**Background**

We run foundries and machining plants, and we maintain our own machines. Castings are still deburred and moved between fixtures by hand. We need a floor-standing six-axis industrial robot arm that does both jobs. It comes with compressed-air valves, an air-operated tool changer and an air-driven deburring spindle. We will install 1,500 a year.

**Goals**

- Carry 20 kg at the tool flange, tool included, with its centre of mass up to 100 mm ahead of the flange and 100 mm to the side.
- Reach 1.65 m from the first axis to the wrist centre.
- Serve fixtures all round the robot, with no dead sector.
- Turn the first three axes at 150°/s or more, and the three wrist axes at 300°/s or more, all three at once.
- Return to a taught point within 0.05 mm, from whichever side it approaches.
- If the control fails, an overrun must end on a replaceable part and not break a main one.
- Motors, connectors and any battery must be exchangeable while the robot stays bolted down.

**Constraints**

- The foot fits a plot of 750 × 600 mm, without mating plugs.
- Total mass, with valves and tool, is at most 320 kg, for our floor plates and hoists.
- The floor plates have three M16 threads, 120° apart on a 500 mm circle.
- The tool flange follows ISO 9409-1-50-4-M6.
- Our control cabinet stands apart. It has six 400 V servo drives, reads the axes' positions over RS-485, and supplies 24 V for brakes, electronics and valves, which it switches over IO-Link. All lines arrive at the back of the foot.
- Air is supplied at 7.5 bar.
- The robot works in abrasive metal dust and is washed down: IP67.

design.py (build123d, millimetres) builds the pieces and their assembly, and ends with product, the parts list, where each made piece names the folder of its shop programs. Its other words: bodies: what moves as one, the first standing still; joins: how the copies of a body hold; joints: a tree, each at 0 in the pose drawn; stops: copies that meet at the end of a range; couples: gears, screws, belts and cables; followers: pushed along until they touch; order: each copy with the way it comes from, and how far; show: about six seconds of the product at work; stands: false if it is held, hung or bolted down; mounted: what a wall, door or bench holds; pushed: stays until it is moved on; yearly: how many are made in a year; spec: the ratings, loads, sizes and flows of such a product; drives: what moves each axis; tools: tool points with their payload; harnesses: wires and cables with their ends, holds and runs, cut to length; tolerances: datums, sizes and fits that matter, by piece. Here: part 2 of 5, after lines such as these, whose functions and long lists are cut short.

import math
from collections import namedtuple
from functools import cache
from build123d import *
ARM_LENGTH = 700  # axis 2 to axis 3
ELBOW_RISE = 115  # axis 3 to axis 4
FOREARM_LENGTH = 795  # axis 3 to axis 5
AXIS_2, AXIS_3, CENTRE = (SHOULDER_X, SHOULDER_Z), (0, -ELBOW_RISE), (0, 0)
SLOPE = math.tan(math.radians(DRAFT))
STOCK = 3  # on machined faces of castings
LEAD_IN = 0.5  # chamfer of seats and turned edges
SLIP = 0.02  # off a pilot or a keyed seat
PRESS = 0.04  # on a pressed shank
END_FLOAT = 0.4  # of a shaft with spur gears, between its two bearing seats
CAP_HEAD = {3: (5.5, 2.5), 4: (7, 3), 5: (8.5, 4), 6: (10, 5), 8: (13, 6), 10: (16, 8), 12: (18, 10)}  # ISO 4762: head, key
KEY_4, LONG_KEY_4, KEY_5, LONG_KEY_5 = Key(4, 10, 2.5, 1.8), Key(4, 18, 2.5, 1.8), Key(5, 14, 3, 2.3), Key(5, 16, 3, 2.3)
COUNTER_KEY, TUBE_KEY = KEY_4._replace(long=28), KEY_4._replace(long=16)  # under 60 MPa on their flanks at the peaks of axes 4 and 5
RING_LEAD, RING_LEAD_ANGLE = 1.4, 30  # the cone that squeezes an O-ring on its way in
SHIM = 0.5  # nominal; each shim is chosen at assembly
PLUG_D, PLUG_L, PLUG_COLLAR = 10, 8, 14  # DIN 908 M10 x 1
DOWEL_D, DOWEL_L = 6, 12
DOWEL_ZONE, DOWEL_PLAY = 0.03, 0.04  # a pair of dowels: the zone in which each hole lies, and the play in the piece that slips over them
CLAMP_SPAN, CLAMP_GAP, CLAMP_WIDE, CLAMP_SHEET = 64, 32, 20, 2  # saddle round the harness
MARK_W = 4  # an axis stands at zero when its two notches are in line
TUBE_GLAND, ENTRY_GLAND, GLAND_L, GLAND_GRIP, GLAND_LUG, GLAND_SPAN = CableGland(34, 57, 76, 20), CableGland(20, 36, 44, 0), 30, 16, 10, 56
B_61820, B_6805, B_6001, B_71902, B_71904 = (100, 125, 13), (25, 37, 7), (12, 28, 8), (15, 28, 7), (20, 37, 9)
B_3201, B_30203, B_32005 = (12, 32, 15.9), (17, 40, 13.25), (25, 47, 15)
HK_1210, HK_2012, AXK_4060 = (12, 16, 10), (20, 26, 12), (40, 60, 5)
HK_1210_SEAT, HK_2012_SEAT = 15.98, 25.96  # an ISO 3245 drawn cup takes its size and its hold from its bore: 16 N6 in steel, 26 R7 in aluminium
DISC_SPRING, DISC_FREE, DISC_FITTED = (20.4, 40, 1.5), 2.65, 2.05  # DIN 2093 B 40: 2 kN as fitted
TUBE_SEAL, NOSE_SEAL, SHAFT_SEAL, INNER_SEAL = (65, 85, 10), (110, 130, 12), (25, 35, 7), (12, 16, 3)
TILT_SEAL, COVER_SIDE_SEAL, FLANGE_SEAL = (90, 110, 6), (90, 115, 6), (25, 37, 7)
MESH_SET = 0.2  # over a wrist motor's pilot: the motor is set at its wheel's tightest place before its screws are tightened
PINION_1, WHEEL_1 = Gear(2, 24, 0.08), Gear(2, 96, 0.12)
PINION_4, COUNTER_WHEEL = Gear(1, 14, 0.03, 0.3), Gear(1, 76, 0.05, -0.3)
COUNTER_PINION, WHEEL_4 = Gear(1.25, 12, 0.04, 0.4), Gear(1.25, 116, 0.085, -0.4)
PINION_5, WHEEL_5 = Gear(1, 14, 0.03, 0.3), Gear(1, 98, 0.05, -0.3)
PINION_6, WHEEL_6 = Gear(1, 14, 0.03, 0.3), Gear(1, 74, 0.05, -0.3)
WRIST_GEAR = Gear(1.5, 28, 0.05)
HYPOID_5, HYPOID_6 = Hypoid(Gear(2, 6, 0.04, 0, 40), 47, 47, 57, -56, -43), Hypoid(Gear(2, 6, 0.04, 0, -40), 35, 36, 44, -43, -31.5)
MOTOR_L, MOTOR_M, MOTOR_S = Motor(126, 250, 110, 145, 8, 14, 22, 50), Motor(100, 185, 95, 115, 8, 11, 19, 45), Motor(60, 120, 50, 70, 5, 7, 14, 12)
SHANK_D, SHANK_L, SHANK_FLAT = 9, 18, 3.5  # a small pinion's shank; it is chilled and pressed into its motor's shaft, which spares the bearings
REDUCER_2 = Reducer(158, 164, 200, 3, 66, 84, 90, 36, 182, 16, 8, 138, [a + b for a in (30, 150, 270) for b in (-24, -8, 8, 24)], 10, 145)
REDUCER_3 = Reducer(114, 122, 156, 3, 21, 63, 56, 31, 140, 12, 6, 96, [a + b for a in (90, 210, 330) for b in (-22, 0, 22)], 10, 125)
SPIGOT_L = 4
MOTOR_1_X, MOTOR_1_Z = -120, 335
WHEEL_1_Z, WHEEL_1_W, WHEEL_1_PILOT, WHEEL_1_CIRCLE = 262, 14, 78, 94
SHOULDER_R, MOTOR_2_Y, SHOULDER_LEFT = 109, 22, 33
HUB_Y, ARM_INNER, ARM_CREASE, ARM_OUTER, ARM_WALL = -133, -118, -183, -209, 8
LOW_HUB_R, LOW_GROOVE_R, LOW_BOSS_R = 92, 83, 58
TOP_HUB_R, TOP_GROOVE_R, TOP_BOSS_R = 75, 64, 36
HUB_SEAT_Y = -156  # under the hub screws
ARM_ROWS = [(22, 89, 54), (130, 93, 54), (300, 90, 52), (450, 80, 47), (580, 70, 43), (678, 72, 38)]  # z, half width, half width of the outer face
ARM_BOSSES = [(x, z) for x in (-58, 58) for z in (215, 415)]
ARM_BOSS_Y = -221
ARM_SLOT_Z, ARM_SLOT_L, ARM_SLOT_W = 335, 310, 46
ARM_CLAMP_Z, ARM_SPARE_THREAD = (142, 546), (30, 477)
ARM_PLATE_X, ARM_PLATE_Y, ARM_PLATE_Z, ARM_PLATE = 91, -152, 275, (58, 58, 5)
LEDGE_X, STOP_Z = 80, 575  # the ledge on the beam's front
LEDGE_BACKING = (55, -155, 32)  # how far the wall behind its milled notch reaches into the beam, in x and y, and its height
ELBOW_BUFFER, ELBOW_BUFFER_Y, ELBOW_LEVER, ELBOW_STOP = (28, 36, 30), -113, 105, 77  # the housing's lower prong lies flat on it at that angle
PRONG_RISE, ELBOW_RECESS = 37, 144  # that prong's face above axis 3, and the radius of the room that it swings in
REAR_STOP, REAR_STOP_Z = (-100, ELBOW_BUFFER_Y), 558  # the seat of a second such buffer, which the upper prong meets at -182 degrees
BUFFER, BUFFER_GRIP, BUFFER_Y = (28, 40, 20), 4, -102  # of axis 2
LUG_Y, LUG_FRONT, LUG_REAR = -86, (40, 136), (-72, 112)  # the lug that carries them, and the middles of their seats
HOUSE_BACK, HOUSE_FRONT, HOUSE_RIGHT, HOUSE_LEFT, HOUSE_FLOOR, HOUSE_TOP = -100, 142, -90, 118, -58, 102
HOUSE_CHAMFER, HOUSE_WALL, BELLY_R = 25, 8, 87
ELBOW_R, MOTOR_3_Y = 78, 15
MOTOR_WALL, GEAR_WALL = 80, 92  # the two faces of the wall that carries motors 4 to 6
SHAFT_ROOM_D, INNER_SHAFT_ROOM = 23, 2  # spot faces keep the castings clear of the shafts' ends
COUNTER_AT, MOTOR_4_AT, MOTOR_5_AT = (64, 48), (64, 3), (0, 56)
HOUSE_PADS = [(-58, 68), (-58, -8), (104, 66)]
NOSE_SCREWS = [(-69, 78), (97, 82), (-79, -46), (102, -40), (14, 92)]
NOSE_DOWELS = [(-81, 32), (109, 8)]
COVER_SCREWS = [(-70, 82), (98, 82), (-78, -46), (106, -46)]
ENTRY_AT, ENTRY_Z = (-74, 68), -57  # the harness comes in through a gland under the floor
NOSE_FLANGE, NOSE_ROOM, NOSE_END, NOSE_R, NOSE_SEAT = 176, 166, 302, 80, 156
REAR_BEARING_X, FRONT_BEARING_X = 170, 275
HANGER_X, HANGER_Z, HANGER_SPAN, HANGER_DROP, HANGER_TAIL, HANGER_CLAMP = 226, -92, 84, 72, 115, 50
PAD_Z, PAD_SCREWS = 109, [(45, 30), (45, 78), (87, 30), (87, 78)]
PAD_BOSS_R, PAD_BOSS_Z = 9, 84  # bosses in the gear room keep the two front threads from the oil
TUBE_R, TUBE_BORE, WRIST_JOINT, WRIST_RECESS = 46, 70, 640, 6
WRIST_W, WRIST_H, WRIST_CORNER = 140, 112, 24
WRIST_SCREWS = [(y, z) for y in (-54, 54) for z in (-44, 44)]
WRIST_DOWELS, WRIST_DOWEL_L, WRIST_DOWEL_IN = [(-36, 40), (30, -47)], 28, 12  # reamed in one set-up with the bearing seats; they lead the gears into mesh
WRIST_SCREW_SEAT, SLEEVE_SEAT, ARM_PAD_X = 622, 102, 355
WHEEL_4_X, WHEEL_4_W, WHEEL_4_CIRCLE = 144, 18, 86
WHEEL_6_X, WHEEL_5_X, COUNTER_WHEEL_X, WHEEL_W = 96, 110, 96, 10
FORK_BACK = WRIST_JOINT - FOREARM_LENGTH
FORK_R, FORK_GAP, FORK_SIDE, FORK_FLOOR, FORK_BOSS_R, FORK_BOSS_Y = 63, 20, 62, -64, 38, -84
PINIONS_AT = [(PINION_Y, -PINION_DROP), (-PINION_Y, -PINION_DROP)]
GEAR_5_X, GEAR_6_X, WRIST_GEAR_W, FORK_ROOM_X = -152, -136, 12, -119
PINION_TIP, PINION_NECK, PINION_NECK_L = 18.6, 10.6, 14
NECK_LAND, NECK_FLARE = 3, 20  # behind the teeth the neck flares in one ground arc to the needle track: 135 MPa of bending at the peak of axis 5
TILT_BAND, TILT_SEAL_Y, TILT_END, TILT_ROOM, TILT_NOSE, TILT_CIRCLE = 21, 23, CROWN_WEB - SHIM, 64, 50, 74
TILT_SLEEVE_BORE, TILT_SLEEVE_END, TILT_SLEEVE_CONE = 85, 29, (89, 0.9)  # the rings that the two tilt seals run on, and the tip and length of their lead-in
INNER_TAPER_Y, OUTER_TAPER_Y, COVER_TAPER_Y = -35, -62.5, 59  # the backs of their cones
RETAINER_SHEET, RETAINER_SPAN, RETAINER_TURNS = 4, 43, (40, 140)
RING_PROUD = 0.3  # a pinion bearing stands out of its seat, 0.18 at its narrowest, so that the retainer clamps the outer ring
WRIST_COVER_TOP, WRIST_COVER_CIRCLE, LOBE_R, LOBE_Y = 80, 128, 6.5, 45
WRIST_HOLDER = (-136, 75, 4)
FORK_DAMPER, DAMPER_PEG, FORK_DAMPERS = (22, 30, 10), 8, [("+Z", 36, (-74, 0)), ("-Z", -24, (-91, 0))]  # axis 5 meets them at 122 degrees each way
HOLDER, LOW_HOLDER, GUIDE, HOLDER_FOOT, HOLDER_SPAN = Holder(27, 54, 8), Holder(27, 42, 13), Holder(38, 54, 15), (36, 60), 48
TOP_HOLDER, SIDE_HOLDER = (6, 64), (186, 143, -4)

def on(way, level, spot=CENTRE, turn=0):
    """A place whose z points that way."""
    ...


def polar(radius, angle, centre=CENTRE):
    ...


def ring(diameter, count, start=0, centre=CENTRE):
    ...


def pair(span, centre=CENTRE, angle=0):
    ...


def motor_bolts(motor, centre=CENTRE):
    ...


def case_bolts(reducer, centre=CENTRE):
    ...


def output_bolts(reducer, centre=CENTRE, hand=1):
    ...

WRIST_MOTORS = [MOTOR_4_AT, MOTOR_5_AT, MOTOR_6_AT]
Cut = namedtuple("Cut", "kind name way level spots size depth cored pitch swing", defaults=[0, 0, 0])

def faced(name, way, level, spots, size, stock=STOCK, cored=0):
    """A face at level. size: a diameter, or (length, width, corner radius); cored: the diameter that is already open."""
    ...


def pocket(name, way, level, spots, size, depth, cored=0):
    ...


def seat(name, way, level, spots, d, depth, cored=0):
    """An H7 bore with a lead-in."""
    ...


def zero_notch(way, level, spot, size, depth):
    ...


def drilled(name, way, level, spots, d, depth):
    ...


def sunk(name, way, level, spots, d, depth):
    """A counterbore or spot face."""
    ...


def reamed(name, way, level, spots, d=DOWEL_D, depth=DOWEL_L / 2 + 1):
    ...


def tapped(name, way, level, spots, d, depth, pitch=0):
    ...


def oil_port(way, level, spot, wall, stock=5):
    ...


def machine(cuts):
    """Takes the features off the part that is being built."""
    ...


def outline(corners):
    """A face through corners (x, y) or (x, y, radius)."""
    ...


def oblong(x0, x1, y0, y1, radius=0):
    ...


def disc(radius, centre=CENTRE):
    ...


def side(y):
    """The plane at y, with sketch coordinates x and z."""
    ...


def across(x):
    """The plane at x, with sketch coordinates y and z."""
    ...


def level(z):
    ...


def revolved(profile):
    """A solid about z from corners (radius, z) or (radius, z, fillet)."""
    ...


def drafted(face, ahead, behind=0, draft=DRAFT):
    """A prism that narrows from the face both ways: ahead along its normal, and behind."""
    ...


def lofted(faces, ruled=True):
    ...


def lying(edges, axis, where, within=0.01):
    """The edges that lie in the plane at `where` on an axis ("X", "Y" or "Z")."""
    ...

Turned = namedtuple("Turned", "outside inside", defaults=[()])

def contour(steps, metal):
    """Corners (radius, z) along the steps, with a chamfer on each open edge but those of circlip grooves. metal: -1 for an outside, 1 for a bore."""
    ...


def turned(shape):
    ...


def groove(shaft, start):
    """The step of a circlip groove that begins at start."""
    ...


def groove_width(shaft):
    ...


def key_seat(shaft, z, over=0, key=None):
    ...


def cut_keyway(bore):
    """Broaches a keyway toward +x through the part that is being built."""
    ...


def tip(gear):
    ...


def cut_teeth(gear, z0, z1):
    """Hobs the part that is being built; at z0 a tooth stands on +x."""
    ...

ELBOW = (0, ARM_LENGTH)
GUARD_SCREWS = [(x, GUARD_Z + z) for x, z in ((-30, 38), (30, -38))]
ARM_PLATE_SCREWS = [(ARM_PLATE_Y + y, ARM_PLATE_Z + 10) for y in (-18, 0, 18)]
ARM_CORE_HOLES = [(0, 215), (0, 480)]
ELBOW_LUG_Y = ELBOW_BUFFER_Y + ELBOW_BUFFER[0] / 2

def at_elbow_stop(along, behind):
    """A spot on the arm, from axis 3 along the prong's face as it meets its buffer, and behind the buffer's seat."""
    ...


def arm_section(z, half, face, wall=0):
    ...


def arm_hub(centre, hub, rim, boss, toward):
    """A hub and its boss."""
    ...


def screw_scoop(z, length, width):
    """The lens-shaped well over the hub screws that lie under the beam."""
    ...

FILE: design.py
@cache
def lower_arm_skin():
    low, low_boss = arm_hub(CENTRE, LOW_HUB_R, 38, LOW_BOSS_R, 90)
    top, top_boss = arm_hub(ELBOW, TOP_HUB_R, 47, TOP_BOSS_R, -90)
    with BuildPart() as arm:
        loft([arm_section(*row) for row in ARM_ROWS])
        for centre, clear in ((CENTRE, SHOULDER_R + 4), (ELBOW, ELBOW_RECESS)):
            add(on("+Y", HUB_Y + STOCK - 1, centre) * revolved([(0, 0), (clear, 0), (clear + 6, 20), (0, 20)]), mode=Mode.SUBTRACT)
        add([low, top])
        for centre, radius, z0, z1 in ((CENTRE, LOW_GROOVE_R, -100, 24), (ELBOW, TOP_GROOVE_R, ARM_LENGTH - 24, ARM_LENGTH + 100)):
            well = on("-Y", HUB_SEAT_Y - 2, centre) * revolved([(0, 0), (radius - 1, 0, 3), (radius + 1, 60), (0, 60)])
            add(well & lofted([side(HUB_SEAT_Y) * oblong(-100, 100, z0 + 4, z1 - 4), side(ARM_OUTER - 10) * oblong(-100, 100, z0 - 4, z1 + 4)]), mode=Mode.SUBTRACT)
        add([low_boss, top_boss])
        add([screw_scoop(64, 86, 32), screw_scoop(ARM_LENGTH - 46, 62, 28)], mode=Mode.SUBTRACT)
        stud = revolved([(0, 0), (14, 0), (12, ARM_CREASE - ARM_BOSS_Y + 2), (0, ARM_CREASE - ARM_BOSS_Y + 2)])
        add([on("-Y", ARM_CREASE, spot) * stud for spot in ARM_BOSSES])
        add(drafted(side(HUB_Y) * outline([(60, STOP_Z - 24), (LEDGE_X + 11, STOP_Z - 16, 4), (LEDGE_X + 11, STOP_Z + 2, 1.5), (69, STOP_Z + 2)]), 12, 16, 2))
        end, face = REAR_STOP[0] - ELBOW_BUFFER[1] / 2 - 1, REAR_STOP_Z + STOCK
        add(drafted(side(HUB_Y) * outline([(-60, REAR_STOP_Z - 48), (end, REAR_STOP_Z - 16, 4), (end, face, 1.5), (-60, face)]), 8, ELBOW_LUG_Y - HUB_Y))
        (front, high), (rear, low), half = LUG_FRONT, LUG_REAR, BUFFER[1] / 2 + 1
        lug = outline([(front + STOCK, high - half), (front + STOCK, high + half), (-30, high + half, 20), (rear - STOCK, low + half), (rear - STOCK, low - half), (-25, high - half + 1, 20)])
        add(drafted(side(ARM_INNER - 6) * lug, 0, LUG_Y - ARM_INNER + 6))
        near, far = (ELBOW_LEVER + way * (ELBOW_BUFFER[1] / 2 + 1) for way in (-1, 1))
        lug = outline([at_elbow_stop(near, -STOCK), at_elbow_stop(far, -STOCK), (*at_elbow_stop(far, 26), 6), (*at_elbow_stop(near, 26), 6)])
        add(drafted(side(HUB_Y) * lug, 0, ELBOW_LUG_Y - HUB_Y))
        add(drafted(side(HUB_Y) * oblong(84, ARM_PLATE_X + 4, ARM_PLATE_Z - 28, ARM_PLATE_Z + 28), 46, 9))
    return arm.part


@cache
def lower_arm_room():
    """The beam is a hollow box, with the harness slot in its outer face and two core holes in its inner face."""
    with BuildPart() as room:
        loft([arm_section(min(max(z, 96), ARM_LENGTH - 74), half, face, ARM_WALL) for z, half, face in ARM_ROWS])
        for centre, clear in ((CENTRE, SHOULDER_R + 13), (ELBOW, ELBOW_RECESS + 9)):
            add(on("+Y", HUB_Y - ARM_WALL, centre) * revolved([(0, 0), (clear, 0), (clear + 8, 30), (0, 30)]), mode=Mode.SUBTRACT)
        for z in (*ARM_CLAMP_Z, *(z for _, z in GUARD_SCREWS)):
            extrude(side(ARM_OUTER + 15) * oblong(-60, 60, z - 9, z + 9), 12, mode=Mode.SUBTRACT)  # metal for the threads
        x, y, high = LEDGE_BACKING
        extrude(level(STOP_Z - ARM_WALL) * oblong(x, LEDGE_X, y, HUB_Y, 4), high, mode=Mode.SUBTRACT)
        with BuildSketch(side(ARM_OUTER + 22)):
            with Locations((0, ARM_SLOT_Z)):
                SlotOverall(ARM_SLOT_L, ARM_SLOT_W, rotation=90)
        extrude(amount=24)
        extrude([side(ARM_INNER + 2) * disc(20, spot) for spot in ARM_CORE_HOLES], 16)
    return room.part


def hub_hollows():
    """Each boss is hollow from the reducer's side"""
    deep = HUB_Y - ARM_OUTER - 10
    return [on("-Y", HUB_Y, centre) * revolved([(0, -STOCK - 1), (r, -STOCK - 1), (r - 5, deep, 6), (0, deep)]) for centre, r in ((CENTRE, REDUCER_2.spigot / 2 - 4), (ELBOW, REDUCER_3.spigot / 2 - 3))]


HUB_SCREWS = output_bolts(REDUCER_2, CENTRE, -1), output_bolts(REDUCER_3, ELBOW, -1)
LOWER_ARM_CUTS = [
    faced("shoulder hub face", "+Y", HUB_Y, [CENTRE], 2 * SHOULDER_R + 6, cored=80),
    faced("elbow hub face", "+Y", HUB_Y, [ELBOW], 2 * ELBOW_R + 8, cored=48),
    seat("shoulder pilot", "+Y", HUB_Y, [CENTRE], REDUCER_2.spigot, SPIGOT_L + 1, 78),
    seat("elbow pilot", "+Y", HUB_Y, [ELBOW], REDUCER_3.spigot, SPIGOT_L + 1, 46),
    drilled("hub screws", "+Y", HUB_Y, HUB_SCREWS[0] + HUB_SCREWS[1], 11, HUB_Y - HUB_SEAT_Y + 3),
    sunk("hub screw seats", "-Y", HUB_SEAT_Y - 4, HUB_SCREWS[0] + HUB_SCREWS[1], 17, 4),
    faced("equipment bosses", "-Y", ARM_BOSS_Y, ARM_BOSSES, 32),
    tapped("equipment threads", "-Y", ARM_BOSS_Y, ARM_BOSSES, 8, 14),
    tapped("clamp and guard screws", "-Y", ARM_OUTER, [s for z in ARM_CLAMP_Z for s in pair(CLAMP_SPAN, (0, z))] + GUARD_SCREWS, 5, 8),
    tapped("spare thread", "-Y", ARM_OUTER, [ARM_SPARE_THREAD], 5, ARM_WALL + 2),
    pocket("plate seat", "+X", ARM_PLATE_X + 5, [(ARM_PLATE_Y, ARM_PLATE_Z)], (96, ARM_PLATE[1] + 2, 11), 5),
    tapped("plate screws", "+X", ARM_PLATE_X, ARM_PLATE_SCREWS, 4, 11),
    pocket("ledge", "+Y", ARM_INNER + 3, [(LEDGE_X + 3, STOP_Z + 8)], (40, 16, 5.2), 32),
    pocket("rear buffer seat", "+Y", ELBOW_LUG_Y, [(REAR_STOP[0], REAR_STOP_Z + 8)], (ELBOW_BUFFER[1] + 12, 16, 5.2), ELBOW_BUFFER[0] + 2),
    *[pocket("buffer seat", "+Y", LUG_Y, [(x + out * 11, z)], (22, BUFFER[1] + 24, 8.2), LUG_Y - ARM_INNER - 1) for (x, z), out in ((LUG_FRONT, 1), (LUG_REAR, -1))],
    pocket("elbow buffer seat", "+Y", ELBOW_LUG_Y, [at_elbow_stop(ELBOW_LEVER, -11)], (22, ELBOW_BUFFER[1] + 22, 8.2), ELBOW_BUFFER[0] + 2)._replace(swing=ELBOW_STOP - 90),
    zero_notch("+Y", LUG_Y, (0, LUG_FRONT[1] - BUFFER[1] / 2), (MARK_W, 24), 2),
]
SHOULDER_BUFFERS = [(way, x, (BUFFER_Y, z)) for way, (x, z) in (("+X", LUG_FRONT), ("-X", LUG_REAR))]
ELBOW_BUFFER_THREAD = tapped("elbow buffer", "+X", at_elbow_stop(ELBOW_LEVER, 0)[0], [(ELBOW_BUFFER_Y, at_elbow_stop(ELBOW_LEVER, 0)[1])], 6, 14)._replace(swing=ELBOW_STOP - 90)
DAMPER_THREADS = [tapped("rear buffer", "+Z", REAR_STOP_Z, [REAR_STOP], 6, 14), ELBOW_BUFFER_THREAD, *(tapped("buffer", way, x, [spot], 6, 14) for way, x, spot in SHOULDER_BUFFERS)]


def make_lower_arm():
    with BuildPart() as arm:
        add(lower_arm_skin())
        add([lower_arm_room(), *hub_hollows()], mode=Mode.SUBTRACT)
        machine(LOWER_ARM_CUTS + DAMPER_THREADS)
    return arm.part


# ======== Arm housing: parted at the face of motor 3

ELBOW_FACE = HUB_Y + REDUCER_3.flange_to
ELBOW_PLUG, ZERO_MARK = ("-Z", 2 - ELBOW_RISE - ELBOW_R, (0, -40)), ("-X", -66, (-103, -80))
ELBOW_FILLER, BELLY_PLUG = ("-X", 2 - ELBOW_R, (-40, -ELBOW_RISE)), ("-Z", -BELLY_R - 2, (124, MOTOR_3_Y))
PRONG_Z = PRONG_RISE - ELBOW_RISE
LUG = [(58, -58), (66, -38, 3), (90, -6, 4), (124, -10, 2), (122, -23, 2), (96, -23, 3), (96, -60, 3), (116, -60), (116, -52, 2), (126, -52, 2), (124, PRONG_Z, 2), (60, PRONG_Z)]


def house_outline(inset=0, belly=False):
    """The housing's section, with draft from the parting; the belly makes room for the axis 4 wheel."""
    right, left, floor, top, cut = HOUSE_RIGHT + inset, HOUSE_LEFT - inset, HOUSE_FLOOR + inset, HOUSE_TOP - inset, HOUSE_CHAMFER - 0.6 * inset
    with BuildSketch() as sketch:
        add(outline([(right, floor + 2, 10), (MOTOR_3_Y, floor), (left, floor + 2, 10), (left, top - 2 - cut, 8), (left - cut, top - 2, 8), (MOTOR_3_Y, top), (right + cut, top - 2, 8), (right, top - 2 - cut, 8)]))
        if belly:
            with Locations((MOTOR_3_Y, 0)):
                Ellipse(BELLY_R + 14 - inset, BELLY_R + 3 - inset)
    return sketch.face()


def gear_room_outline():
    """Inside the joint between housing and nose"""
    with BuildSketch() as sketch:
        add(house_outline(HOUSE_WALL + 1, belly=True))
        for y, z in NOSE_SCREWS + NOSE_DOWELS:
            outward = math.degrees(math.atan2(z - 15, y - 14))
            with Locations(polar(10, outward, (y, z))):
                SlotCenterToCenter(20, 15, rotation=outward, mode=Mode.SUBTRACT)
    return sketch.faces().sort_by(SortBy.AREA)[-1]


@cache
def arm_housing_skin():
    with BuildPart() as house:
        extrude(across(HOUSE_BACK - 10) * house_outline(), HOUSE_FRONT - HOUSE_BACK + 20)
        extrude(across(MOTOR_WALL - 10) * house_outline(belly=True), HOUSE_FRONT - MOTOR_WALL + 20)
        back, front = HOUSE_BACK - STOCK - 2, HOUSE_FRONT + STOCK + 2
        add(drafted(side(MOTOR_3_Y) * outline([(back, 120), (back, -64), (MOTOR_WALL - 8, -62), (MOTOR_WALL + 30, -100), (front, -100), (front, 120)]), 110, 110), mode=Mode.INTERSECT)
        add(on("+Y", 0, AXIS_3, -90) * revolved([(0, ELBOW_FACE - STOCK), (ELBOW_R - 1, ELBOW_FACE - STOCK), (ELBOW_R + 1.5, MOTOR_3_Y), (ELBOW_R + 1, MOTOR_3_Y + STOCK), (0, MOTOR_3_Y + STOCK)]))
        add(drafted(side(MOTOR_3_Y) * outline([(44, -50), (44, -80), (128, -80), (128, -50)]), 104, 2, 1))
        add(drafted(side(MOTOR_3_Y) * oblong(ENTRY_AT[0] - 25, ENTRY_AT[0] + 25, ENTRY_Z - STOCK - 1, HOUSE_FLOOR + 7), 0, 89))  # the gland's pad
        add(drafted(side(HOUSE_RIGHT + 8) * outline(LUG), 46, draft=1))  # the forked lug of the axis 3 stop
        add([on("-Y", HOUSE_RIGHT + 8, spot) * revolved([(0, 0), (12.5, 0), (11, 13, 1), (0, 13)]) for spot in HOUSE_PADS])
        pad = lofted([level(z) * outline([(-52 - grow, MOTOR_3_Y), (-46 - grow, -18 - grow, 26), (100 + grow, -18 - grow, 12), (102 + grow, MOTOR_3_Y), (99 + grow, 93 + grow / 6, 12), (-38 - grow, 93 + grow / 6, 40)]) for z, grow in ((96, 12), (PAD_Z + 5, 0))])
        add(pad & drafted(side(MOTOR_3_Y) * oblong(-90, 130, 80, PAD_Z + 4), 60, 90))
    return house.part


@cache
def arm_housing_rooms():
    """Motor room, gear room and the oil room of axis 3"""
    with BuildPart() as motors:
        extrude(across(HOUSE_BACK - 6) * house_outline(HOUSE_WALL), MOTOR_WALL + 2 - HOUSE_BACK + 6)
        for y, z in COVER_SCREWS:
            add(on("+X", HOUSE_BACK - 6, (y, z)) * revolved([(0, 0), (9, 0), (9, 26), (0, 36)]), mode=Mode.SUBTRACT)
        add(on("+Y", HOUSE_RIGHT, AXIS_3) * revolved([(0, 0), (ELBOW_R - 9, 0), (ELBOW_R - 9, 30), (60, 42), (0, 42)]), mode=Mode.SUBTRACT)
        extrude([across(MOTOR_WALL - 2) * oblong(y - 30, y + 30, z - 30, z + 30, 7) for y, z in WRIST_MOTORS], 5, mode=Mode.SUBTRACT)
    with BuildPart() as gears:
        extrude(across(GEAR_WALL) * gear_room_outline(), HOUSE_FRONT + 6 - GEAR_WALL)
        extrude(side(0) * outline([(GEAR_WALL - 1, -62), (GEAR_WALL + 32, -95), (GEAR_WALL - 1, -95)]), 130, both=True, mode=Mode.SUBTRACT)
        add([Pos(*spot) * revolved([(0, PAD_BOSS_Z), (PAD_BOSS_R, PAD_BOSS_Z, 3), (PAD_BOSS_R, PAD_Z), (0, PAD_Z)]) for spot in PAD_SCREWS[2:]], mode=Mode.SUBTRACT)
    deep = ELBOW_FACE + REDUCER_3.length - REDUCER_3.flange_to + 4
    oil = on("+Y", 0, AXIS_3) * revolved([(0, ELBOW_FACE - STOCK), (58, ELBOW_FACE - STOCK), (58, deep), (57, -16, 5), (44.5, -8), (44.5, MOTOR_3_Y + STOCK), (0, MOTOR_3_Y + STOCK)])
    return motors.part, gears.part, oil


ARM_HOUSING_CUTS = [
    faced("nose face", "+X", HOUSE_FRONT, [(14, 6)], (250, 230, 32), STOCK + 2),
    seat("motor pilots", "+X", GEAR_WALL, WRIST_MOTORS, MOTOR_S.pilot + MESH_SET, GEAR_WALL - MOTOR_WALL + 3),
    pocket("room for the intermediate wheel", "+X", HOUSE_FRONT, [COUNTER_AT], 81, HOUSE_FRONT - GEAR_WALL - 1, 74),
    seat("countershaft bearing", "+X", GEAR_WALL, [COUNTER_AT], B_6001[1], B_6001[2] - 2),
    sunk("room behind its inner ring", "+X", GEAR_WALL - B_6001[2] + 2, [COUNTER_AT], SHAFT_ROOM_D, 1),
    sunk("room behind the inner shaft", "+X", GEAR_WALL, [CENTRE], SHAFT_ROOM_D, INNER_SHAFT_ROOM),
    tapped("nose screws", "+X", HOUSE_FRONT, NOSE_SCREWS, 8, 19),
    reamed("nose dowels", "+X", HOUSE_FRONT, NOSE_DOWELS),
    faced("cover face", "-X", HOUSE_BACK, [(14, 22)], (250, 200, 32), STOCK + 2),
    tapped("cover screws", "-X", HOUSE_BACK, COVER_SCREWS, 6, 14),
    faced("reducer face", "-Y", ELBOW_FACE, [AXIS_3], 2 * ELBOW_R + 4, 18, 116),
    seat("reducer pilot", "-Y", ELBOW_FACE, [AXIS_3], REDUCER_3.body, REDUCER_3.length - REDUCER_3.flange_to + 1, 116),
    tapped("reducer screws", "-Y", ELBOW_FACE, case_bolts(REDUCER_3, AXIS_3), 6, 16),
    pocket("motor 3 face", "+Y", MOTOR_3_Y + STOCK, [AXIS_3], (136, 104, 25.5), STOCK, 89),
    seat("motor 3 pilot", "+Y", MOTOR_3_Y, [AXIS_3], MOTOR_M.pilot, 7, 89),
    tapped("motor 3 screws", "+Y", MOTOR_3_Y, motor_bolts(MOTOR_M, AXIS_3), 8, 17),
    faced("equipment pad", "+Z", PAD_Z, [(25, 35)], (200, 150, 32), 4),
    tapped("equipment threads", "+Z", PAD_Z, PAD_SCREWS[:2], 8, 19),
    tapped("blind equipment threads", "+Z", PAD_Z, PAD_SCREWS[2:], 8, 17),
    tapped("holder screws", "+Z", PAD_Z, pair(HOLDER_SPAN, TOP_HOLDER, 90), 5, 11),
    faced("gland seat", "-Z", ENTRY_Z, [(ENTRY_AT[0], ENTRY_AT[1] + 6)], (ENTRY_GLAND.outside + 8, GLAND_SPAN + 30, 18), STOCK + 1),
    pocket("harness entry", "-Z", ENTRY_Z, [ENTRY_AT], ENTRY_GLAND.mouth, HOUSE_WALL + 2),
    tapped("gland screws", "-Z", ENTRY_Z, pair(GLAND_SPAN, ENTRY_AT, 90), 5, HOUSE_WALL + 3),
    *oil_port(*ELBOW_PLUG, 22),
    *oil_port(*ELBOW_FILLER, 22),
    *oil_port(*BELLY_PLUG, 11),
    sunk("zero mark seat", "-X", ZERO_MARK[1] - 12, [ZERO_MARK[2]], 12, 12),
    tapped("zero mark", *ZERO_MARK[:2], [ZERO_MARK[2]], 6, 10),
]
MOTOR_FACES = faced("motor faces", "-X", MOTOR_WALL, WRIST_MOTORS, (71, 71, 24), 2, MOTOR_S.pilot)
MOTOR_LEAD_INS = Cut("cone", "lead-in for the O-rings", "-X", MOTOR_WALL, WRIST_MOTORS, MOTOR_S.pilot + MESH_SET, RING_LEAD)
MOTOR_THREADS = tapped("motor screws", "+X", GEAR_WALL, [s for at in WRIST_MOTORS for s in motor_bolts(MOTOR_S, at)], 5, 16)


def make_arm_housing():
    with BuildPart() as house:
        add(arm_housing_skin())
        add(arm_housing_rooms(), mode=Mode.SUBTRACT)
        machine(ARM_HOUSING_CUTS + [MOTOR_FACES, MOTOR_LEAD_INS, MOTOR_THREADS])
    return house.part


COVER_DEPTH, COVER_WALL, COVER_SEAT = 17, 4.5, 8


@cache
def motor_cover_skin():
    """Its joint face is x = 0."""
    with BuildPart() as cover:
        add(lofted([across(2) * house_outline(), across(-COVER_DEPTH) * Pos(0, -3) * house_outline(5)]))
        fillet(lying(cover.edges(), "X", -COVER_DEPTH), 4)
    return cover.part


def motor_cover_room():
    with BuildPart() as room:
        add(lofted([across(2.5) * house_outline(COVER_WALL + 1), across(COVER_WALL - COVER_DEPTH) * Pos(0, -2) * house_outline(COVER_WALL + 5)]))
        add([on("-X", 3, spot) * revolved([(0, 0), (8, 0), (10, COVER_DEPTH), (0, COVER_DEPTH)]) for spot in COVER_SCREWS], mode=Mode.SUBTRACT)
    return room.solids().sort_by(SortBy.VOLUME)[-1]

MOTOR_COVER_CUTS = [
    faced("joint face", "+X", 0, [(14, 22)], (250, 200, 32), 2),
    drilled("screws", "+X", 0, COVER_SCREWS, 6.6, COVER_SEAT + 2),
    sunk("screw heads", "-X", -COVER_DEPTH, COVER_SCREWS, 11, COVER_DEPTH - COVER_SEAT),
]


def make_motor_cover():
    with BuildPart() as cover:
        add(motor_cover_skin())
        add(motor_cover_room(), mode=Mode.SUBTRACT)
        machine(MOTOR_COVER_CUTS)
    return cover.part


# ======== Nose: drawn from the sand along axis 4

NOSE_PLUG = (-74, 54)


@cache
def nose_skin():
    with BuildPart() as nose:
        add(lofted([across(HOUSE_FRONT - STOCK) * house_outline(), across(NOSE_FLANGE) * house_outline(2)]))
        fillet(lying(nose.edges(), "X", NOSE_FLANGE), 7)
        with BuildSketch(across(HOUSE_FRONT - STOCK)) as belly:
            with Locations((MOTOR_3_Y, 0)):
                Ellipse(BELLY_R + 14, BELLY_R + 3)
        with BuildSketch(across(NOSE_FLANGE - 3)):
            with Locations((MOTOR_3_Y, 0)):
                Ellipse(BELLY_R + 11, BELLY_R)
        loft()
        add(on("+X", 0, turn=-90) * revolved([(0, HOUSE_FRONT - STOCK), (NOSE_R + 6.5, HOUSE_FRONT - STOCK), (NOSE_R + 5.5, NOSE_FLANGE + 1), (NOSE_R + 2, NOSE_FLANGE + 8, 14), (NOSE_R - 0.5, NOSE_END + STOCK), (0, NOSE_END + STOCK)]))
        add(on("+X", NOSE_FLANGE - 4, COUNTER_AT) * revolved([(0, 0), (28, 0), (22, 11, 5), (0, 11)]))
        add(drafted(across(HOUSE_FRONT - STOCK) * oblong(-54, 54, HANGER_Z - 11, -40, 9), HANGER_X + 2 * STOCK - HOUSE_FRONT))
        wells = zip([(-74, 67), *NOSE_SCREWS[1:]], (168, 45, 215, -35, 90), (46, 18, 18, 18, 18))
        for spot, outward, wide in wells:
            mouth = on("+X", NOSE_FLANGE + 14, spot, outward) * oblong(-13, 50, -wide / 2 - 4, wide / 2 + 4, 12.5)
            add(drafted(mouth, 0, NOSE_FLANGE + 12 - NOSE_SEAT, 7), mode=Mode.SUBTRACT)
        add(on("+X", 0, turn=-90) * revolved([(0, NOSE_SEAT - 2), (NOSE_R + 3, NOSE_SEAT - 2), (NOSE_R + 2, NOSE_FLANGE + 15), (NOSE_R, NOSE_FLANGE + 30), (0, NOSE_FLANGE + 30)]))
    return nose.part


@cache
def nose_room():
    with BuildPart() as room:
        extrude(across(HOUSE_FRONT - STOCK) * gear_room_outline(), STOCK + 5)
        add(on("+X", 0) * revolved([(0, HOUSE_FRONT), (75.5, HOUSE_FRONT), (75.5, NOSE_ROOM, 2), (59.5, NOSE_ROOM), (59.5, REAR_BEARING_X + 10), (58, REAR_BEARING_X + 11), (58, 192), (70, 202, 6), (69, 258, 6),
                                    (58, 266), (58, FRONT_BEARING_X + 2), (59.5, FRONT_BEARING_X + 3), (59.5, NOSE_END + STOCK), (0, NOSE_END + STOCK)]))
        extrude(across(HOUSE_FRONT) * disc(19, COUNTER_AT), NOSE_ROOM - HOUSE_FRONT)
    return room.part


NOSE_CUTS = [
    faced("joint face", "-X", HOUSE_FRONT, [(14, 6)], (250, 230, 32)),
    seat("rear bearing", "-X", NOSE_ROOM, [CENTRE], B_61820[1] - PRESS, REAR_BEARING_X + B_61820[2] - NOSE_ROOM, 116),
    seat("countershaft bearing", "-X", NOSE_ROOM, [COUNTER_AT], B_6001[1], B_6001[2] + END_FLOAT),
    sunk("room behind its inner ring", "-X", NOSE_ROOM + B_6001[2] + END_FLOAT, [COUNTER_AT], SHAFT_ROOM_D, 1),
    reamed("dowels", "-X", HOUSE_FRONT, NOSE_DOWELS, DOWEL_D + DOWEL_PLAY),
    drilled("screws", "-X", HOUSE_FRONT, NOSE_SCREWS, 9, NOSE_SEAT - HOUSE_FRONT + 2),
    faced("front face", "+X", NOSE_END, [CENTRE], 2 * NOSE_R + 10, cored=119),
    seat("seal seat", "+X", NOSE_END, [CENTRE], NOSE_SEAL[1], NOSE_SEAL[2], 119),
    seat("front bearing", "+X", NOSE_END - NOSE_SEAL[2], [CENTRE], B_61820[1] - PRESS, NOSE_END - NOSE_SEAL[2] - FRONT_BEARING_X, 116),
    sunk("screw seats", "+X", NOSE_FLANGE + 10, NOSE_SCREWS + [NOSE_PLUG], 15, NOSE_FLANGE + 10 - NOSE_SEAT),
    zero_notch("+X", NOSE_END, (0, NOSE_R + 1), (MARK_W, 8), 8),
    pocket("hanger face", "-Z", HANGER_Z - 12, [(HANGER_X + 11, 0)], (22, 132, 10.2), 21),
]
HANGER_THREADS = tapped("hanger screws", "+X", HANGER_X, pair(HANGER_SPAN, (0, HANGER_Z)), 6, 15)
NOSE_PORT = tapped("oil plug", "+X", NOSE_SEAT, [NOSE_PLUG], PLUG_D, 12, 1)


def make_nose():
    with BuildPart() as nose:
        add(nose_skin())
        add(nose_room(), mode=Mode.SUBTRACT)
        machine(NOSE_CUTS + [HANGER_THREADS, NOSE_PORT])
    return nose.part


# ======== Forearm and wrist fork: parted at z = 0

def wrist_section(x, right=-WRIST_W / 2, left=WRIST_W / 2, high=WRIST_H / 2, corner=WRIST_CORNER):
    lean = high * SLOPE
    return across(x) * outline([(left, 0), (left - lean, high, corner), (right + lean, high, corner), (right, 0), (right + lean, -high, corner), (left - lean, -high, corner)])


CAP_X, SLEEVE_X = NOSE_END + 1.5, FRONT_BEARING_X + B_61820[2] + SHIM


@cache
def forearm_skin():
    with BuildPart() as arm:
        add(on("+X", 0) * revolved([(0, REAR_BEARING_X - 7), (53, REAR_BEARING_X - 2), (53, FRONT_BEARING_X + 8), (54, FRONT_BEARING_X + 11), (54, CAP_X - 4), (NOSE_R - 1, CAP_X - 2), (NOSE_R - 1, CAP_X + 13, 14),
                                    (TUBE_R + 2, CAP_X + 24, 20), (TUBE_R, 400), (TUBE_R - 1, 590), (0, 590)]))
        add(lofted([wrist_section(560, -36, 36, 36, 30), wrist_section(592, -46, 46, 44, 34), wrist_section(610, -56, 56, 50, 28)], ruled=False))
        add(drafted(level(TUBE_R - 4) * oblong(ARM_PAD_X - 12, ARM_PAD_X + 12, -10, 10, 3), 7, draft=8))
        add(lofted([wrist_section(610, -56, 56, 50, 28), wrist_section(619), wrist_section(WRIST_JOINT + 6)]) & drafted(level(0) * oblong(590, WRIST_JOINT + STOCK + 1, -90, 90), 60, 60))
    return arm.part


@cache
def forearm_room():
    return on("+X", 0) * revolved([(0, REAR_BEARING_X - 8), (32, REAR_BEARING_X - 8), (32, 196), (41, 208), (41, 310), (38, 345), (37, 575, 10), (14, 605), (14, WRIST_JOINT + 5), (0, WRIST_JOINT + 5)])


def journal_stock():
    """What the lathe takes off the rear end."""
    path = contour((REAR_BEARING_X, (B_61820[0], SLEEVE_X), (SLEEVE_SEAT + 2 * PRESS, CAP_X), (2 * NOSE_R + 10, CAP_X + 9)), -1)[:-4]
    bore = [(TUBE_BORE / 2 - 10, REAR_BEARING_X + 8), (TUBE_BORE / 2, REAR_BEARING_X + 8), (TUBE_BORE / 2, REAR_BEARING_X + LEAD_IN), (TUBE_BORE / 2 + LEAD_IN, REAR_BEARING_X)]
    return bore, path + [(NOSE_R + 2, CAP_X)]


FRONT_SEAT_X = WRIST_JOINT - WRIST_RECESS
FRONT_SEAL_X, REAR_SEAL_X = FRONT_SEAT_X - B_6805[2] - END_FLOAT - SHAFT_SEAL[2] - 1, WHEEL_4_X + B_6805[2] + SHAFT_SEAL[2] + 1  # they keep the forearm dry
FOREARM_CUTS = [
    faced("wrist face", "+X", WRIST_JOINT, [CENTRE], (170, 140, 32), STOCK + 1),
    pocket("room for the pinion shafts", "+X", WRIST_JOINT, [(0, -4)], (104, 54, 12), WRIST_RECESS),
    seat("shaft bearing", "+X", FRONT_SEAT_X, [CENTRE], B_6805[1], B_6805[2] + END_FLOAT, 28),
    seat("shaft seal", "+X", FRONT_SEAL_X + SHAFT_SEAL[2] + 1, [CENTRE], SHAFT_SEAL[1], SHAFT_SEAL[2] + 1, 28),
    pocket("shaft way", "+X", FRONT_SEAL_X, [CENTRE], 31, 18, 28),
    drilled("wrist screws", "+X", WRIST_JOINT, WRIST_SCREWS, 9, WRIST_JOINT - WRIST_SCREW_SEAT + 2),
    reamed("wrist dowels", "+X", WRIST_JOINT, WRIST_DOWELS, depth=WRIST_DOWEL_IN + 1),
    zero_notch("+Z", NOSE_R, (CAP_X + 2, 0), (12, MARK_W), 3),
    *[pocket("screw seats", way, hand * 56, [(WRIST_SCREW_SEAT - 14, y) for y in (-58, 58)], (28, 42, 5.2), 22) for way, hand in (("+Z", 1), ("-Z", -1))],
    tapped("wheel screws", "-X", REAR_BEARING_X, ring(WHEEL_4_CIRCLE, 8), 6, 13),
]


def make_forearm():
    bore, outside = journal_stock()
    with BuildPart() as arm:
        add(forearm_skin())
        add(forearm_room(), mode=Mode.SUBTRACT)
        add(on("+X", 0) * revolved(bore + outside + [(NOSE_R + 2, REAR_BEARING_X - 10), (bore[0][0], REAR_BEARING_X - 10)]), mode=Mode.SUBTRACT)
        machine(FOREARM_CUTS)
    return arm.part


def fork_slot(hand):
    """The upper or lower half of the slot, which runs out in a scoop where the flange swings back."""
    ledge = (38, -63.6, FORK_GAP + 1.1, 6) if hand > 0 else (26, -80, FORK_GAP + 0.8, 6)  # under the damper
    sections = []
    for z, back, scoop, corner in ((0, -62.5, FORK_GAP + 0.1, 6), ledge, (41, -112, 24, 12), (49, -124, 29, 14), (56, -134, 29.4, 14), (70, -140, 30, 14)):
        half = FORK_GAP + z * SLOPE
        flank = [(100, half), (-42, half), (max(back + 8, -68), scoop), (back, scoop - 0.1, corner)]
        sections.append(level(hand * z) * outline(flank + [(x, -y, *rest) for x, y, *rest in reversed(flank)]))
    return lofted(sections)


WRIST_COVER_SCREWS = ring(WRIST_COVER_CIRCLE, 9, 20)


def cover_lobes():
    """The lobes for the cover's screws, each drawn down to the parting."""
    with BuildPart() as lobes:
        for x, z in WRIST_COVER_SCREWS[:5]:
            high = z + LOBE_R
            flank = [(LOBE_R, -high, LOBE_R - 0.5), (LOBE_R + high * SLOPE, 0), (LOBE_R, high, LOBE_R - 0.5)]
            extrude(side(FORK_SIDE + 5) * Pos(x, 0) * outline(flank + [(-u, -v, *rest) for u, v, *rest in flank]), FORK_SIDE + 6 - LOBE_Y)
        add(drafted(level(0) * oblong(-90, 90, LOBE_Y, FORK_SIDE + 4), 75, 75), mode=Mode.INTERSECT)
    return lobes.part


@cache
def wrist_fork_skin():
    with BuildPart() as fork:
        add(lofted([wrist_section(FORK_BACK - 6), wrist_section(-125, -69, 69, 54.5), wrist_section(-70, -61, 63, 50, 22), wrist_section(-15, -56, 59, 47, 20)], ruled=False))
        add(drafted(level(0) * oblong(FORK_BACK - STOCK - 1, 0, -90, 90), 60, 60), mode=Mode.INTERSECT)
        add(on("+Y", 0, turn=180) * revolved([(0, FORK_BOSS_Y - 5), (FORK_BOSS_R - 2, FORK_BOSS_Y - 1), (FORK_BOSS_R + 1, -70, 3), (FORK_R, -FORK_SIDE - 1, 4), (FORK_R, FORK_SIDE + 2), (0, FORK_SIDE + 8)]))
        add(lofted([across(x) * outline([(-50, -h - 3), (-50, h + 3), (y + 1, h), (y, 0), (y + 1, -h)]) for x, y, h in ((-128, -66, 12), (-26, FORK_BOSS_Y + 1, 22))]))
        web = lofted([side(y) * outline([(20, -w), (end - 1, -w), (end, 0), (end - 1, w), (20, w)]) for y, end, w in ((-60, FORK_R - 2, 6), (FORK_BOSS_Y + 3, FORK_BOSS_R - 2, 3))])
        add([Rot(0, a, 0) * web for a in (0, 90)])
        add(drafted(level(0) * oblong(WRIST_HOLDER[0] - 17, WRIST_HOLDER[0] + 17, 50, WRIST_HOLDER[1] + 3, 2), 34, 26))
        add(cover_lobes())
        add([fork_slot(1), fork_slot(-1)], mode=Mode.SUBTRACT)
    return fork.part


@cache
def wrist_fork_rooms():
    """The bore of axis 5, and the gear room with its pockets"""
    with BuildPart() as gears:
        extrude(across(FORK_BACK - 6) * oblong(-60, 60, -36, 21, 21), FORK_ROOM_X - STOCK - FORK_BACK + 6)
        extrude([across(FORK_BACK) * disc(B_3201[1] / 2 - STOCK, spot) for spot in PINIONS_AT], FORK_ROOM_X + B_3201[2] - STOCK - FORK_BACK)
        extrude([across(FORK_BACK) * oblong(hand * 26, hand * 46, 6, 18, 5) for hand in (1, -1)], -90 - FORK_BACK)
    bore, chamber, shoulder = TILT_SEAL[1] / 2 - STOCK, HYPOID_6.outer + 4, STOCK - TILT_SEAL_Y - TILT_SEAL[2]
    return on("+Y", 0) * revolved([(0, FORK_FLOOR + 2), (25, FORK_FLOOR + 2), (27, FORK_FLOOR - 0.5), (chamber - 8, FORK_FLOOR - 0.5), (chamber, FORK_FLOOR + 6), (chamber, shoulder),
                                   (bore, shoulder), (bore, FORK_SIDE + 9), (0, FORK_SIDE + 9)]), gears.part


def needle_end(gears):
    """Where a pinion's neck begins."""
    return gears.heel - PINION_NECK_L


HYPOIDS = (HYPOID_5, HYPOID_6)
RETAINER_SCREWS = [spot for at, turn in zip(PINIONS_AT, RETAINER_TURNS) for spot in pair(RETAINER_SPAN, at, turn)]
FORK_ROOM_FLOOR = FORK_ROOM_X + RING_PROUD
RETAINER_THREADS = tapped("retainer screws", "-X", FORK_ROOM_FLOOR, RETAINER_SCREWS, 4, 10)
COVER_BORE, SEAL_MOUTH_Y, SPRING_Y = COVER_SIDE_SEAL[1] + 1, TILT_SEAL_Y + TILT_SEAL[2] + 1, OUTER_TAPER_Y - B_30203[2] - DISC_FITTED
FORK_PLUG = ("-Z", 4 - WRIST_H / 2, (FORK_BACK + 12, 0))  # gear room, both crown wheels and the bevel gears share one bath
RELIEF_D, RELIEF_ANGLE = 40, 197  # opens the inner seal's shoulder where the way of the long pinion grazes it
WRIST_FORK_CUTS = [
    faced("forearm face", "-X", FORK_BACK, [CENTRE], (170, 140, 32), STOCK + 1),
    pocket("gear room", "-X", FORK_BACK, [(0, -7.5)], (126, 64, 24), FORK_ROOM_FLOOR - FORK_BACK),
    seat("pinion bearings", "-X", FORK_ROOM_FLOOR, PINIONS_AT, B_3201[1], B_3201[2] - RING_PROUD),
    *[cut for gears, at in zip(HYPOIDS, PINIONS_AT) for cut in (
        seat("needle bearing", "-X", FORK_ROOM_X + B_3201[2], [at], HK_2012_SEAT, needle_end(gears) - FORK_ROOM_X - B_3201[2]),
        sunk("pinion way", "-X", needle_end(gears), [at], HK_2012[0] + 0.5, PINION_NECK_L + 6))],
    drilled("oil ways", "-X", FORK_ROOM_FLOOR, pair(74, (0, 12)), 9, 76),
    tapped("forearm screws", "-X", FORK_BACK, WRIST_SCREWS, 8, 19),
    reamed("forearm dowels", "-X", FORK_BACK, WRIST_DOWELS, DOWEL_D + DOWEL_PLAY, WRIST_DOWEL_L - WRIST_DOWEL_IN + 1),
    faced("cover face", "+Y", FORK_SIDE, [CENTRE], WRIST_COVER_CIRCLE + 2 * LOBE_R + 8, 4, 104),
    seat("room for the crown wheel", "+Y", FORK_SIDE, [CENTRE], COVER_BORE, FORK_SIDE - SEAL_MOUTH_Y, 104),
    seat("outer seal seat", "+Y", SEAL_MOUTH_Y, [CENTRE], COVER_SIDE_SEAL[1], TILT_SEAL[2] + 1, 104),
    pocket("way for the inner seal", "+Y", TILT_SEAL_Y, [CENTRE], TILT_SEAL[1] + 1, 2 * TILT_SEAL_Y - 1.5, 104),
    seat("inner seal seat", "+Y", 1.5 - TILT_SEAL_Y, [CENTRE], TILT_SEAL[1], TILT_SEAL[2] + 1.5, 92),
    pocket("relief over the pinion", "+Y", -TILT_SEAL_Y - TILT_SEAL[2], [polar((TILT_SEAL[1] - RELIEF_D) / 2 - 0.2, RELIEF_ANGLE)], RELIEF_D, 4),
    faced("floor", "+Y", FORK_FLOOR, [CENTRE], 56, 2),
    seat("taper bearing", "+Y", FORK_FLOOR, [CENTRE], B_30203[1], FORK_FLOOR - SPRING_Y + SHIM),
    tapped("cover screws", "+Y", FORK_SIDE, WRIST_COVER_SCREWS, 4, 11),
    faced("holder pad", "+Y", WRIST_HOLDER[1], [WRIST_HOLDER[::2]], (46, 76, 11)),
    tapped("holder screws", "+Y", WRIST_HOLDER[1], pair(HOLDER_SPAN, WRIST_HOLDER[::2], 90), 5, 8),
    faced("boss", "-Y", FORK_BOSS_Y, [CENTRE], 2 * FORK_BOSS_R + 14, 5),
    zero_notch("+X", FORK_R, (-38, 0), (42, MARK_W), 2),
    *[cut for way, z, spot in FORK_DAMPERS for cut in (
        faced("damper seat", way, z, [spot], (FORK_DAMPER[0] + 6, FORK_DAMPER[1] + 4, 5.2), 42 - abs(z)),
        drilled("damper peg", way, z, [spot], DAMPER_PEG, DAMPER_PEG + 2))],
    *oil_port(*FORK_PLUG, 15),
]


def make_wrist_fork():
    with BuildPart() as fork:
        add(wrist_fork_skin())
        add(wrist_fork_rooms(), mode=Mode.SUBTRACT)
        machine(WRIST_FORK_CUTS + [RETAINER_THREADS])
    return fork.part


# ======== Turned pieces and gears, each along its own z

def turned_piece(shape, cuts=()):
    with BuildPart() as piece:
        add(turned(shape))
        machine(cuts)
    return piece.part


# A spur gear: its teeth, its blank, where the teeth lie on it, its keyed bore, its holes
Spur = namedtuple("Spur", "gear blank teeth bore cuts", defaults=[0, ()])


def spur(wheel):
    with BuildPart() as gear:
        add(turned(wheel.blank))
        machine(wheel.cuts)
        if wheel.bore:
            cut_keyway(wheel.bore)
        cut_teeth(wheel.gear, *wheel.teeth)
    return gear.part


def keyed_wheel(gear, width, bore, hub=0, length=0):
    """Teeth from z = 0, then the hub."""
    steps = (0, (tip(gear), width), (hub, length)) if hub else (0, (tip(gear), width))
    return Spur(gear, Turned(steps, (0, (bore, length or width))), (0, width), bore)


def motor_pinion(gear, wheel_x):
    """From the motor's face: a shank with a flat, a neck, and teeth 1 wider than the wheel on each side."""
    start, shank = wheel_x - MOTOR_WALL - 1, MOTOR_S.reach - SHANK_L
    flat = pocket("flat", "+X", SHANK_D / 2 + 1, [(0, shank + 1)], (24, 14, 5.2), SHANK_D / 2 + 1 - SHANK_FLAT)
    return Spur(gear, Turned((shank, (SHANK_D + PRESS / 2, MOTOR_S.reach), (11, start), (tip(gear), start + WHEEL_W + 2))), (start, start + WHEEL_W + 2), 0, [flat])


def screw_holes(top, spots, m, grip, thick):
    """Counterbored holes for cap screws, from the face at top."""
    return [sunk("screw heads", "+Z", top, spots, CAP_HEAD[m][0] + 1, thick - grip), drilled("screws", "+Z", top - thick + grip, spots, round(1.1 * m, 1), grip + 1)]


SHAFT_BACK, SHAFT_FRONT = WHEEL_5_X - 3, FOREARM_LENGTH + GEAR_6_X - 1  # the ends of the outer shaft
GEAR_5_END, GEAR_6_END = (FOREARM_LENGTH + x + WRIST_GEAR_W for x in (GEAR_5_X, GEAR_6_X))
MOTOR_SHOULDER, PINION_1_WASHER = 6, MOTOR_L.reach + 1
PINION_1_END = MOTOR_1_Z - WHEEL_1_Z + 2
WHEEL_4_HUB, WHEEL_4_GRIP, WHEEL_1_GRIP = REAR_BEARING_X - WHEEL_4_X, 19, 7

AXIS_1_PINION = Spur(PINION_1, Turned((MOTOR_SHOULDER, (40, PINION_1_END - WHEEL_1_W - 4), (tip(PINION_1), PINION_1_END)), (MOTOR_SHOULDER, (MOTOR_L.shaft, PINION_1_WASHER), (30, PINION_1_END))),
                     (PINION_1_END - WHEEL_1_W - 4, PINION_1_END), MOTOR_L.shaft)
AXIS_1_WHEEL = Spur(WHEEL_1, Turned((0, (tip(WHEEL_1), WHEEL_1_W)), (0, (WHEEL_1_PILOT, WHEEL_1_W))), (0, WHEEL_1_W), 0,
                    screw_holes(WHEEL_1_W, ring(WHEEL_1_CIRCLE, 6), 6, WHEEL_1_GRIP, WHEEL_1_W))
AXIS_4_WHEEL = Spur(WHEEL_4, Turned((-6, (TUBE_BORE - SLIP, 0), (106, WHEEL_4_HUB - WHEEL_4_W), (tip(WHEEL_4), WHEEL_4_HUB)),
                           (-6, (56, 8), (30, REAR_BEARING_X - REAR_SEAL_X), (SHAFT_SEAL[1], WHEEL_4_HUB - B_6805[2]), (B_6805[1], WHEEL_4_HUB))),
                    (WHEEL_4_HUB - WHEEL_4_W, WHEEL_4_HUB), 0, screw_holes(WHEEL_4_HUB, ring(WHEEL_4_CIRCLE, 8), 6, WHEEL_4_GRIP, WHEEL_4_HUB))
AXIS_4_PINION, AXIS_5_PINION, AXIS_6_PINION = motor_pinion(PINION_4, COUNTER_WHEEL_X), motor_pinion(PINION_5, WHEEL_5_X), motor_pinion(PINION_6, WHEEL_6_X)
# The three wheels with this bore are warmed and pressed on over their keys: the shortest of the fits holds 30 Nm against a peak of 8
TIGHT_12 = 12 - PRESS / 2
COUNTER_BACK, COUNTER_HUB_X, COUNTER_HUB_L, SHAFT_SPACER_L = GEAR_WALL + 2 - B_6001[2], GEAR_WALL + 2, 32, 3
COUNTER_HUB_END, COUNTER_KEY_X = COUNTER_HUB_X + COUNTER_HUB_L, COUNTER_HUB_X + COUNTER_HUB_L / 2
COUNTERSHAFT = Spur(COUNTER_PINION, Turned((COUNTER_BACK, (12, COUNTER_HUB_END), (tip(COUNTER_PINION), NOSE_ROOM), (12, NOSE_ROOM + B_6001[2]))),
                    (COUNTER_HUB_END, NOSE_ROOM), 0, [key_seat(12, COUNTER_KEY_X, key=COUNTER_KEY)])
INTERMEDIATE_WHEEL = Spur(COUNTER_WHEEL, Turned((COUNTER_HUB_X, (18, COUNTER_WHEEL_X), (tip(COUNTER_WHEEL), COUNTER_WHEEL_X + WHEEL_W), (24, COUNTER_HUB_END)), (COUNTER_HUB_X, (TIGHT_12, COUNTER_HUB_END))),
                          (COUNTER_WHEEL_X, COUNTER_WHEEL_X + WHEEL_W), TIGHT_12)
AXIS_5_WHEEL = keyed_wheel(WHEEL_5, WHEEL_W, 25, 34, WHEEL_4_X - WHEEL_5_X - SHAFT_SPACER_L)
AXIS_6_WHEEL = keyed_wheel(WHEEL_6, WHEEL_W, TIGHT_12)
OUTER_SHAFT_GEAR = keyed_wheel(WRIST_GEAR, WRIST_GEAR_W, 25, 34, GEAR_5_END - FRONT_SEAT_X - SHAFT_SPACER_L)
INNER_SHAFT_GEAR = keyed_wheel(WRIST_GEAR, WRIST_GEAR_W, TIGHT_12)
OFFSET_GEAR = keyed_wheel(WRIST_GEAR, WRIST_GEAR_W, 12, 21, GEAR_6_X + WRIST_GEAR_W - GEAR_5_X)
PINION_KEY_X, PINION_BACK = GEAR_6_X + WRIST_GEAR_W - LONG_KEY_4.long / 2 - 1, GEAR_5_X + 0.5


def pinion_shaft(gears):
    """A screw in its end clamps gear, spacer and ball bearing against the shoulder; the neck is the hob's run-out."""
    shoulder = FORK_ROOM_X + B_3201[2]
    blank = Turned((PINION_BACK, (B_3201[0], shoulder), (17, shoulder + 3), (HK_2012[0], needle_end(gears)), (PINION_NECK, gears.heel), (PINION_TIP, gears.toe)))
    return Spur(gears.pinion, blank, (gears.heel, gears.toe), 0, [key_seat(12, PINION_KEY_X, key=LONG_KEY_4), tapped("end screw", "-Z", PINION_BACK, [CENTRE], 5, 9)])


PINION_SHAFT, LONG_PINION_SHAFT = map(pinion_shaft, HYPOIDS)


def neck_flare(wheel, part):
    """A point (radius, z) of the flare, that part of the way from the neck to the needle track."""
    along = part * (PINION_NECK_L - NECK_LAND)
    return PINION_NECK / 2 + NECK_FLARE - math.sqrt(NECK_FLARE**2 - along**2), wheel.teeth[0] - NECK_LAND - along


def flared_pinion(wheel):
    with BuildPart() as pinion:
        add(spur(wheel))
        with BuildSketch(Plane.XZ):
            with BuildLine():
                arc = ThreePointArc(*(neck_flare(wheel, part) for part in (0, 0.5, 1)))
                Polyline(arc @ 1, (0, (arc @ 1).Y), (0, (arc @ 0).Y), arc @ 0)
            make_face()
        revolve(axis=Axis.Z)
    return pinion.part


def make_axis_1_pinion():
    return spur(AXIS_1_PINION)


def make_axis_1_wheel():
    return spur(AXIS_1_WHEEL)


def make_axis_4_pinion():
    return spur(AXIS_4_PINION)


def make_intermediate_wheel():
    return spur(INTERMEDIATE_WHEEL)


def make_countershaft():
    return spur(COUNTERSHAFT)


def make_axis_4_wheel():
    return spur(AXIS_4_WHEEL)


def make_axis_5_pinion():
    return spur(AXIS_5_PINION)


def make_axis_5_wheel():
    return spur(AXIS_5_WHEEL)


def make_axis_6_pinion():
    return spur(AXIS_6_PINION)


def make_axis_6_wheel():
    return spur(AXIS_6_WHEEL)


def make_outer_shaft_gear():
    return spur(OUTER_SHAFT_GEAR)


def make_inner_shaft_gear():
    return spur(INNER_SHAFT_GEAR)


@cache
def make_offset_gear():
    return spur(OFFSET_GEAR)


def make_pinion_shaft():
    return flared_pinion(PINION_SHAFT)


def make_long_pinion_shaft():
    return flared_pinion(LONG_PINION_SHAFT)


END_PLAY, INNER_SEAL_DEEP = END_FLOAT / 2, HK_1210[2] + INNER_SEAL[2] + 2
OUTER_KEYS = (WHEEL_5_X + TUBE_KEY.long / 2 + 3, GEAR_5_END - TUBE_KEY.long / 2 - 1.5)
INNER_KEYS = (WHEEL_6_X + WHEEL_W / 2, GEAR_6_END - WRIST_GEAR_W / 2 - 1)
OUTER_SHAFT = Turned((SHAFT_BACK + END_PLAY, (25, WHEEL_5_X - groove_width(25)), groove(25, WHEEL_5_X - groove_width(25)), (25, REAR_SEAL_X + 4), (28, FRONT_SEAL_X - 4),
                      (25, GEAR_5_END), groove(25, GEAR_5_END), (25, SHAFT_FRONT - END_PLAY)),
                     (SHAFT_BACK + END_PLAY, (HK_1210_SEAT, SHAFT_BACK + INNER_SEAL_DEEP), (15, SHAFT_FRONT - INNER_SEAL_DEEP), (HK_1210_SEAT, SHAFT_FRONT - END_PLAY)))
INNER_SHAFT = Turned((WHEEL_6_X - 3, (12, WHEEL_6_X - groove_width(12)), groove(12, WHEEL_6_X - groove_width(12)), (12, GEAR_6_END), groove(12, GEAR_6_END), (12, GEAR_6_END + 3)))
OUTER_SHAFT_CUTS, INNER_SHAFT_CUTS = [key_seat(25, x) for x in OUTER_KEYS], [key_seat(12, x) for x in INNER_KEYS]


def make_outer_shaft():
    return turned_piece(OUTER_SHAFT, OUTER_SHAFT_CUTS)


def make_inner_shaft():
    return turned_piece(INNER_SHAFT, INNER_SHAFT_CUTS)


def sleeve(bore, outside, length):
    return Turned((0, (outside, length)), (0, (bore, length)))


PINION_SPACER = sleeve(12.2, 16, FORK_ROOM_X - GEAR_6_X - WRIST_GEAR_W)
SHAFT_SPACER = sleeve(25.2, 29, SHAFT_SPACER_L)
SEAL_SLEEVE = sleeve(SLEEVE_SEAT, NOSE_SEAL[0], CAP_X - SLEEVE_X)
TILT_SLEEVE = sleeve(TILT_SLEEVE_BORE, TILT_SEAL[0], TILT_SLEEVE_END - TILT_BAND)


def seal_track(shape, cone):
    """A turned piece whose first land carries a seal's lip, which a cone leads onto it."""
    start, (track, _) = shape.outside[:2]
    with BuildPart() as piece:
        add(turned(shape))
        add(Pos(0, 0, start) * revolved([(cone[0] / 2, 0), (track / 2 + 1, 0), (track / 2, cone[1])]), mode=Mode.SUBTRACT)
    return piece.part


@cache
def make_tilt_seal_sleeve():
    return seal_track(TILT_SLEEVE, TILT_SLEEVE_CONE)


def make_seal_sleeve():
    """A hard track on the aluminium forearm for the lip of its seal."""
    return turned_piece(SEAL_SLEEVE)


def make_pinion_spacer():
    return turned_piece(PINION_SPACER)


def make_shaft_spacer():
    return turned_piece(SHAFT_SPACER)


TAPER_STANDOUT, BEVEL_SEAT_Y, BEVEL_BORE, BEVEL_PRESS, BEVEL_PINION_L = 1.25, -33, 12, 0.03, 13.5
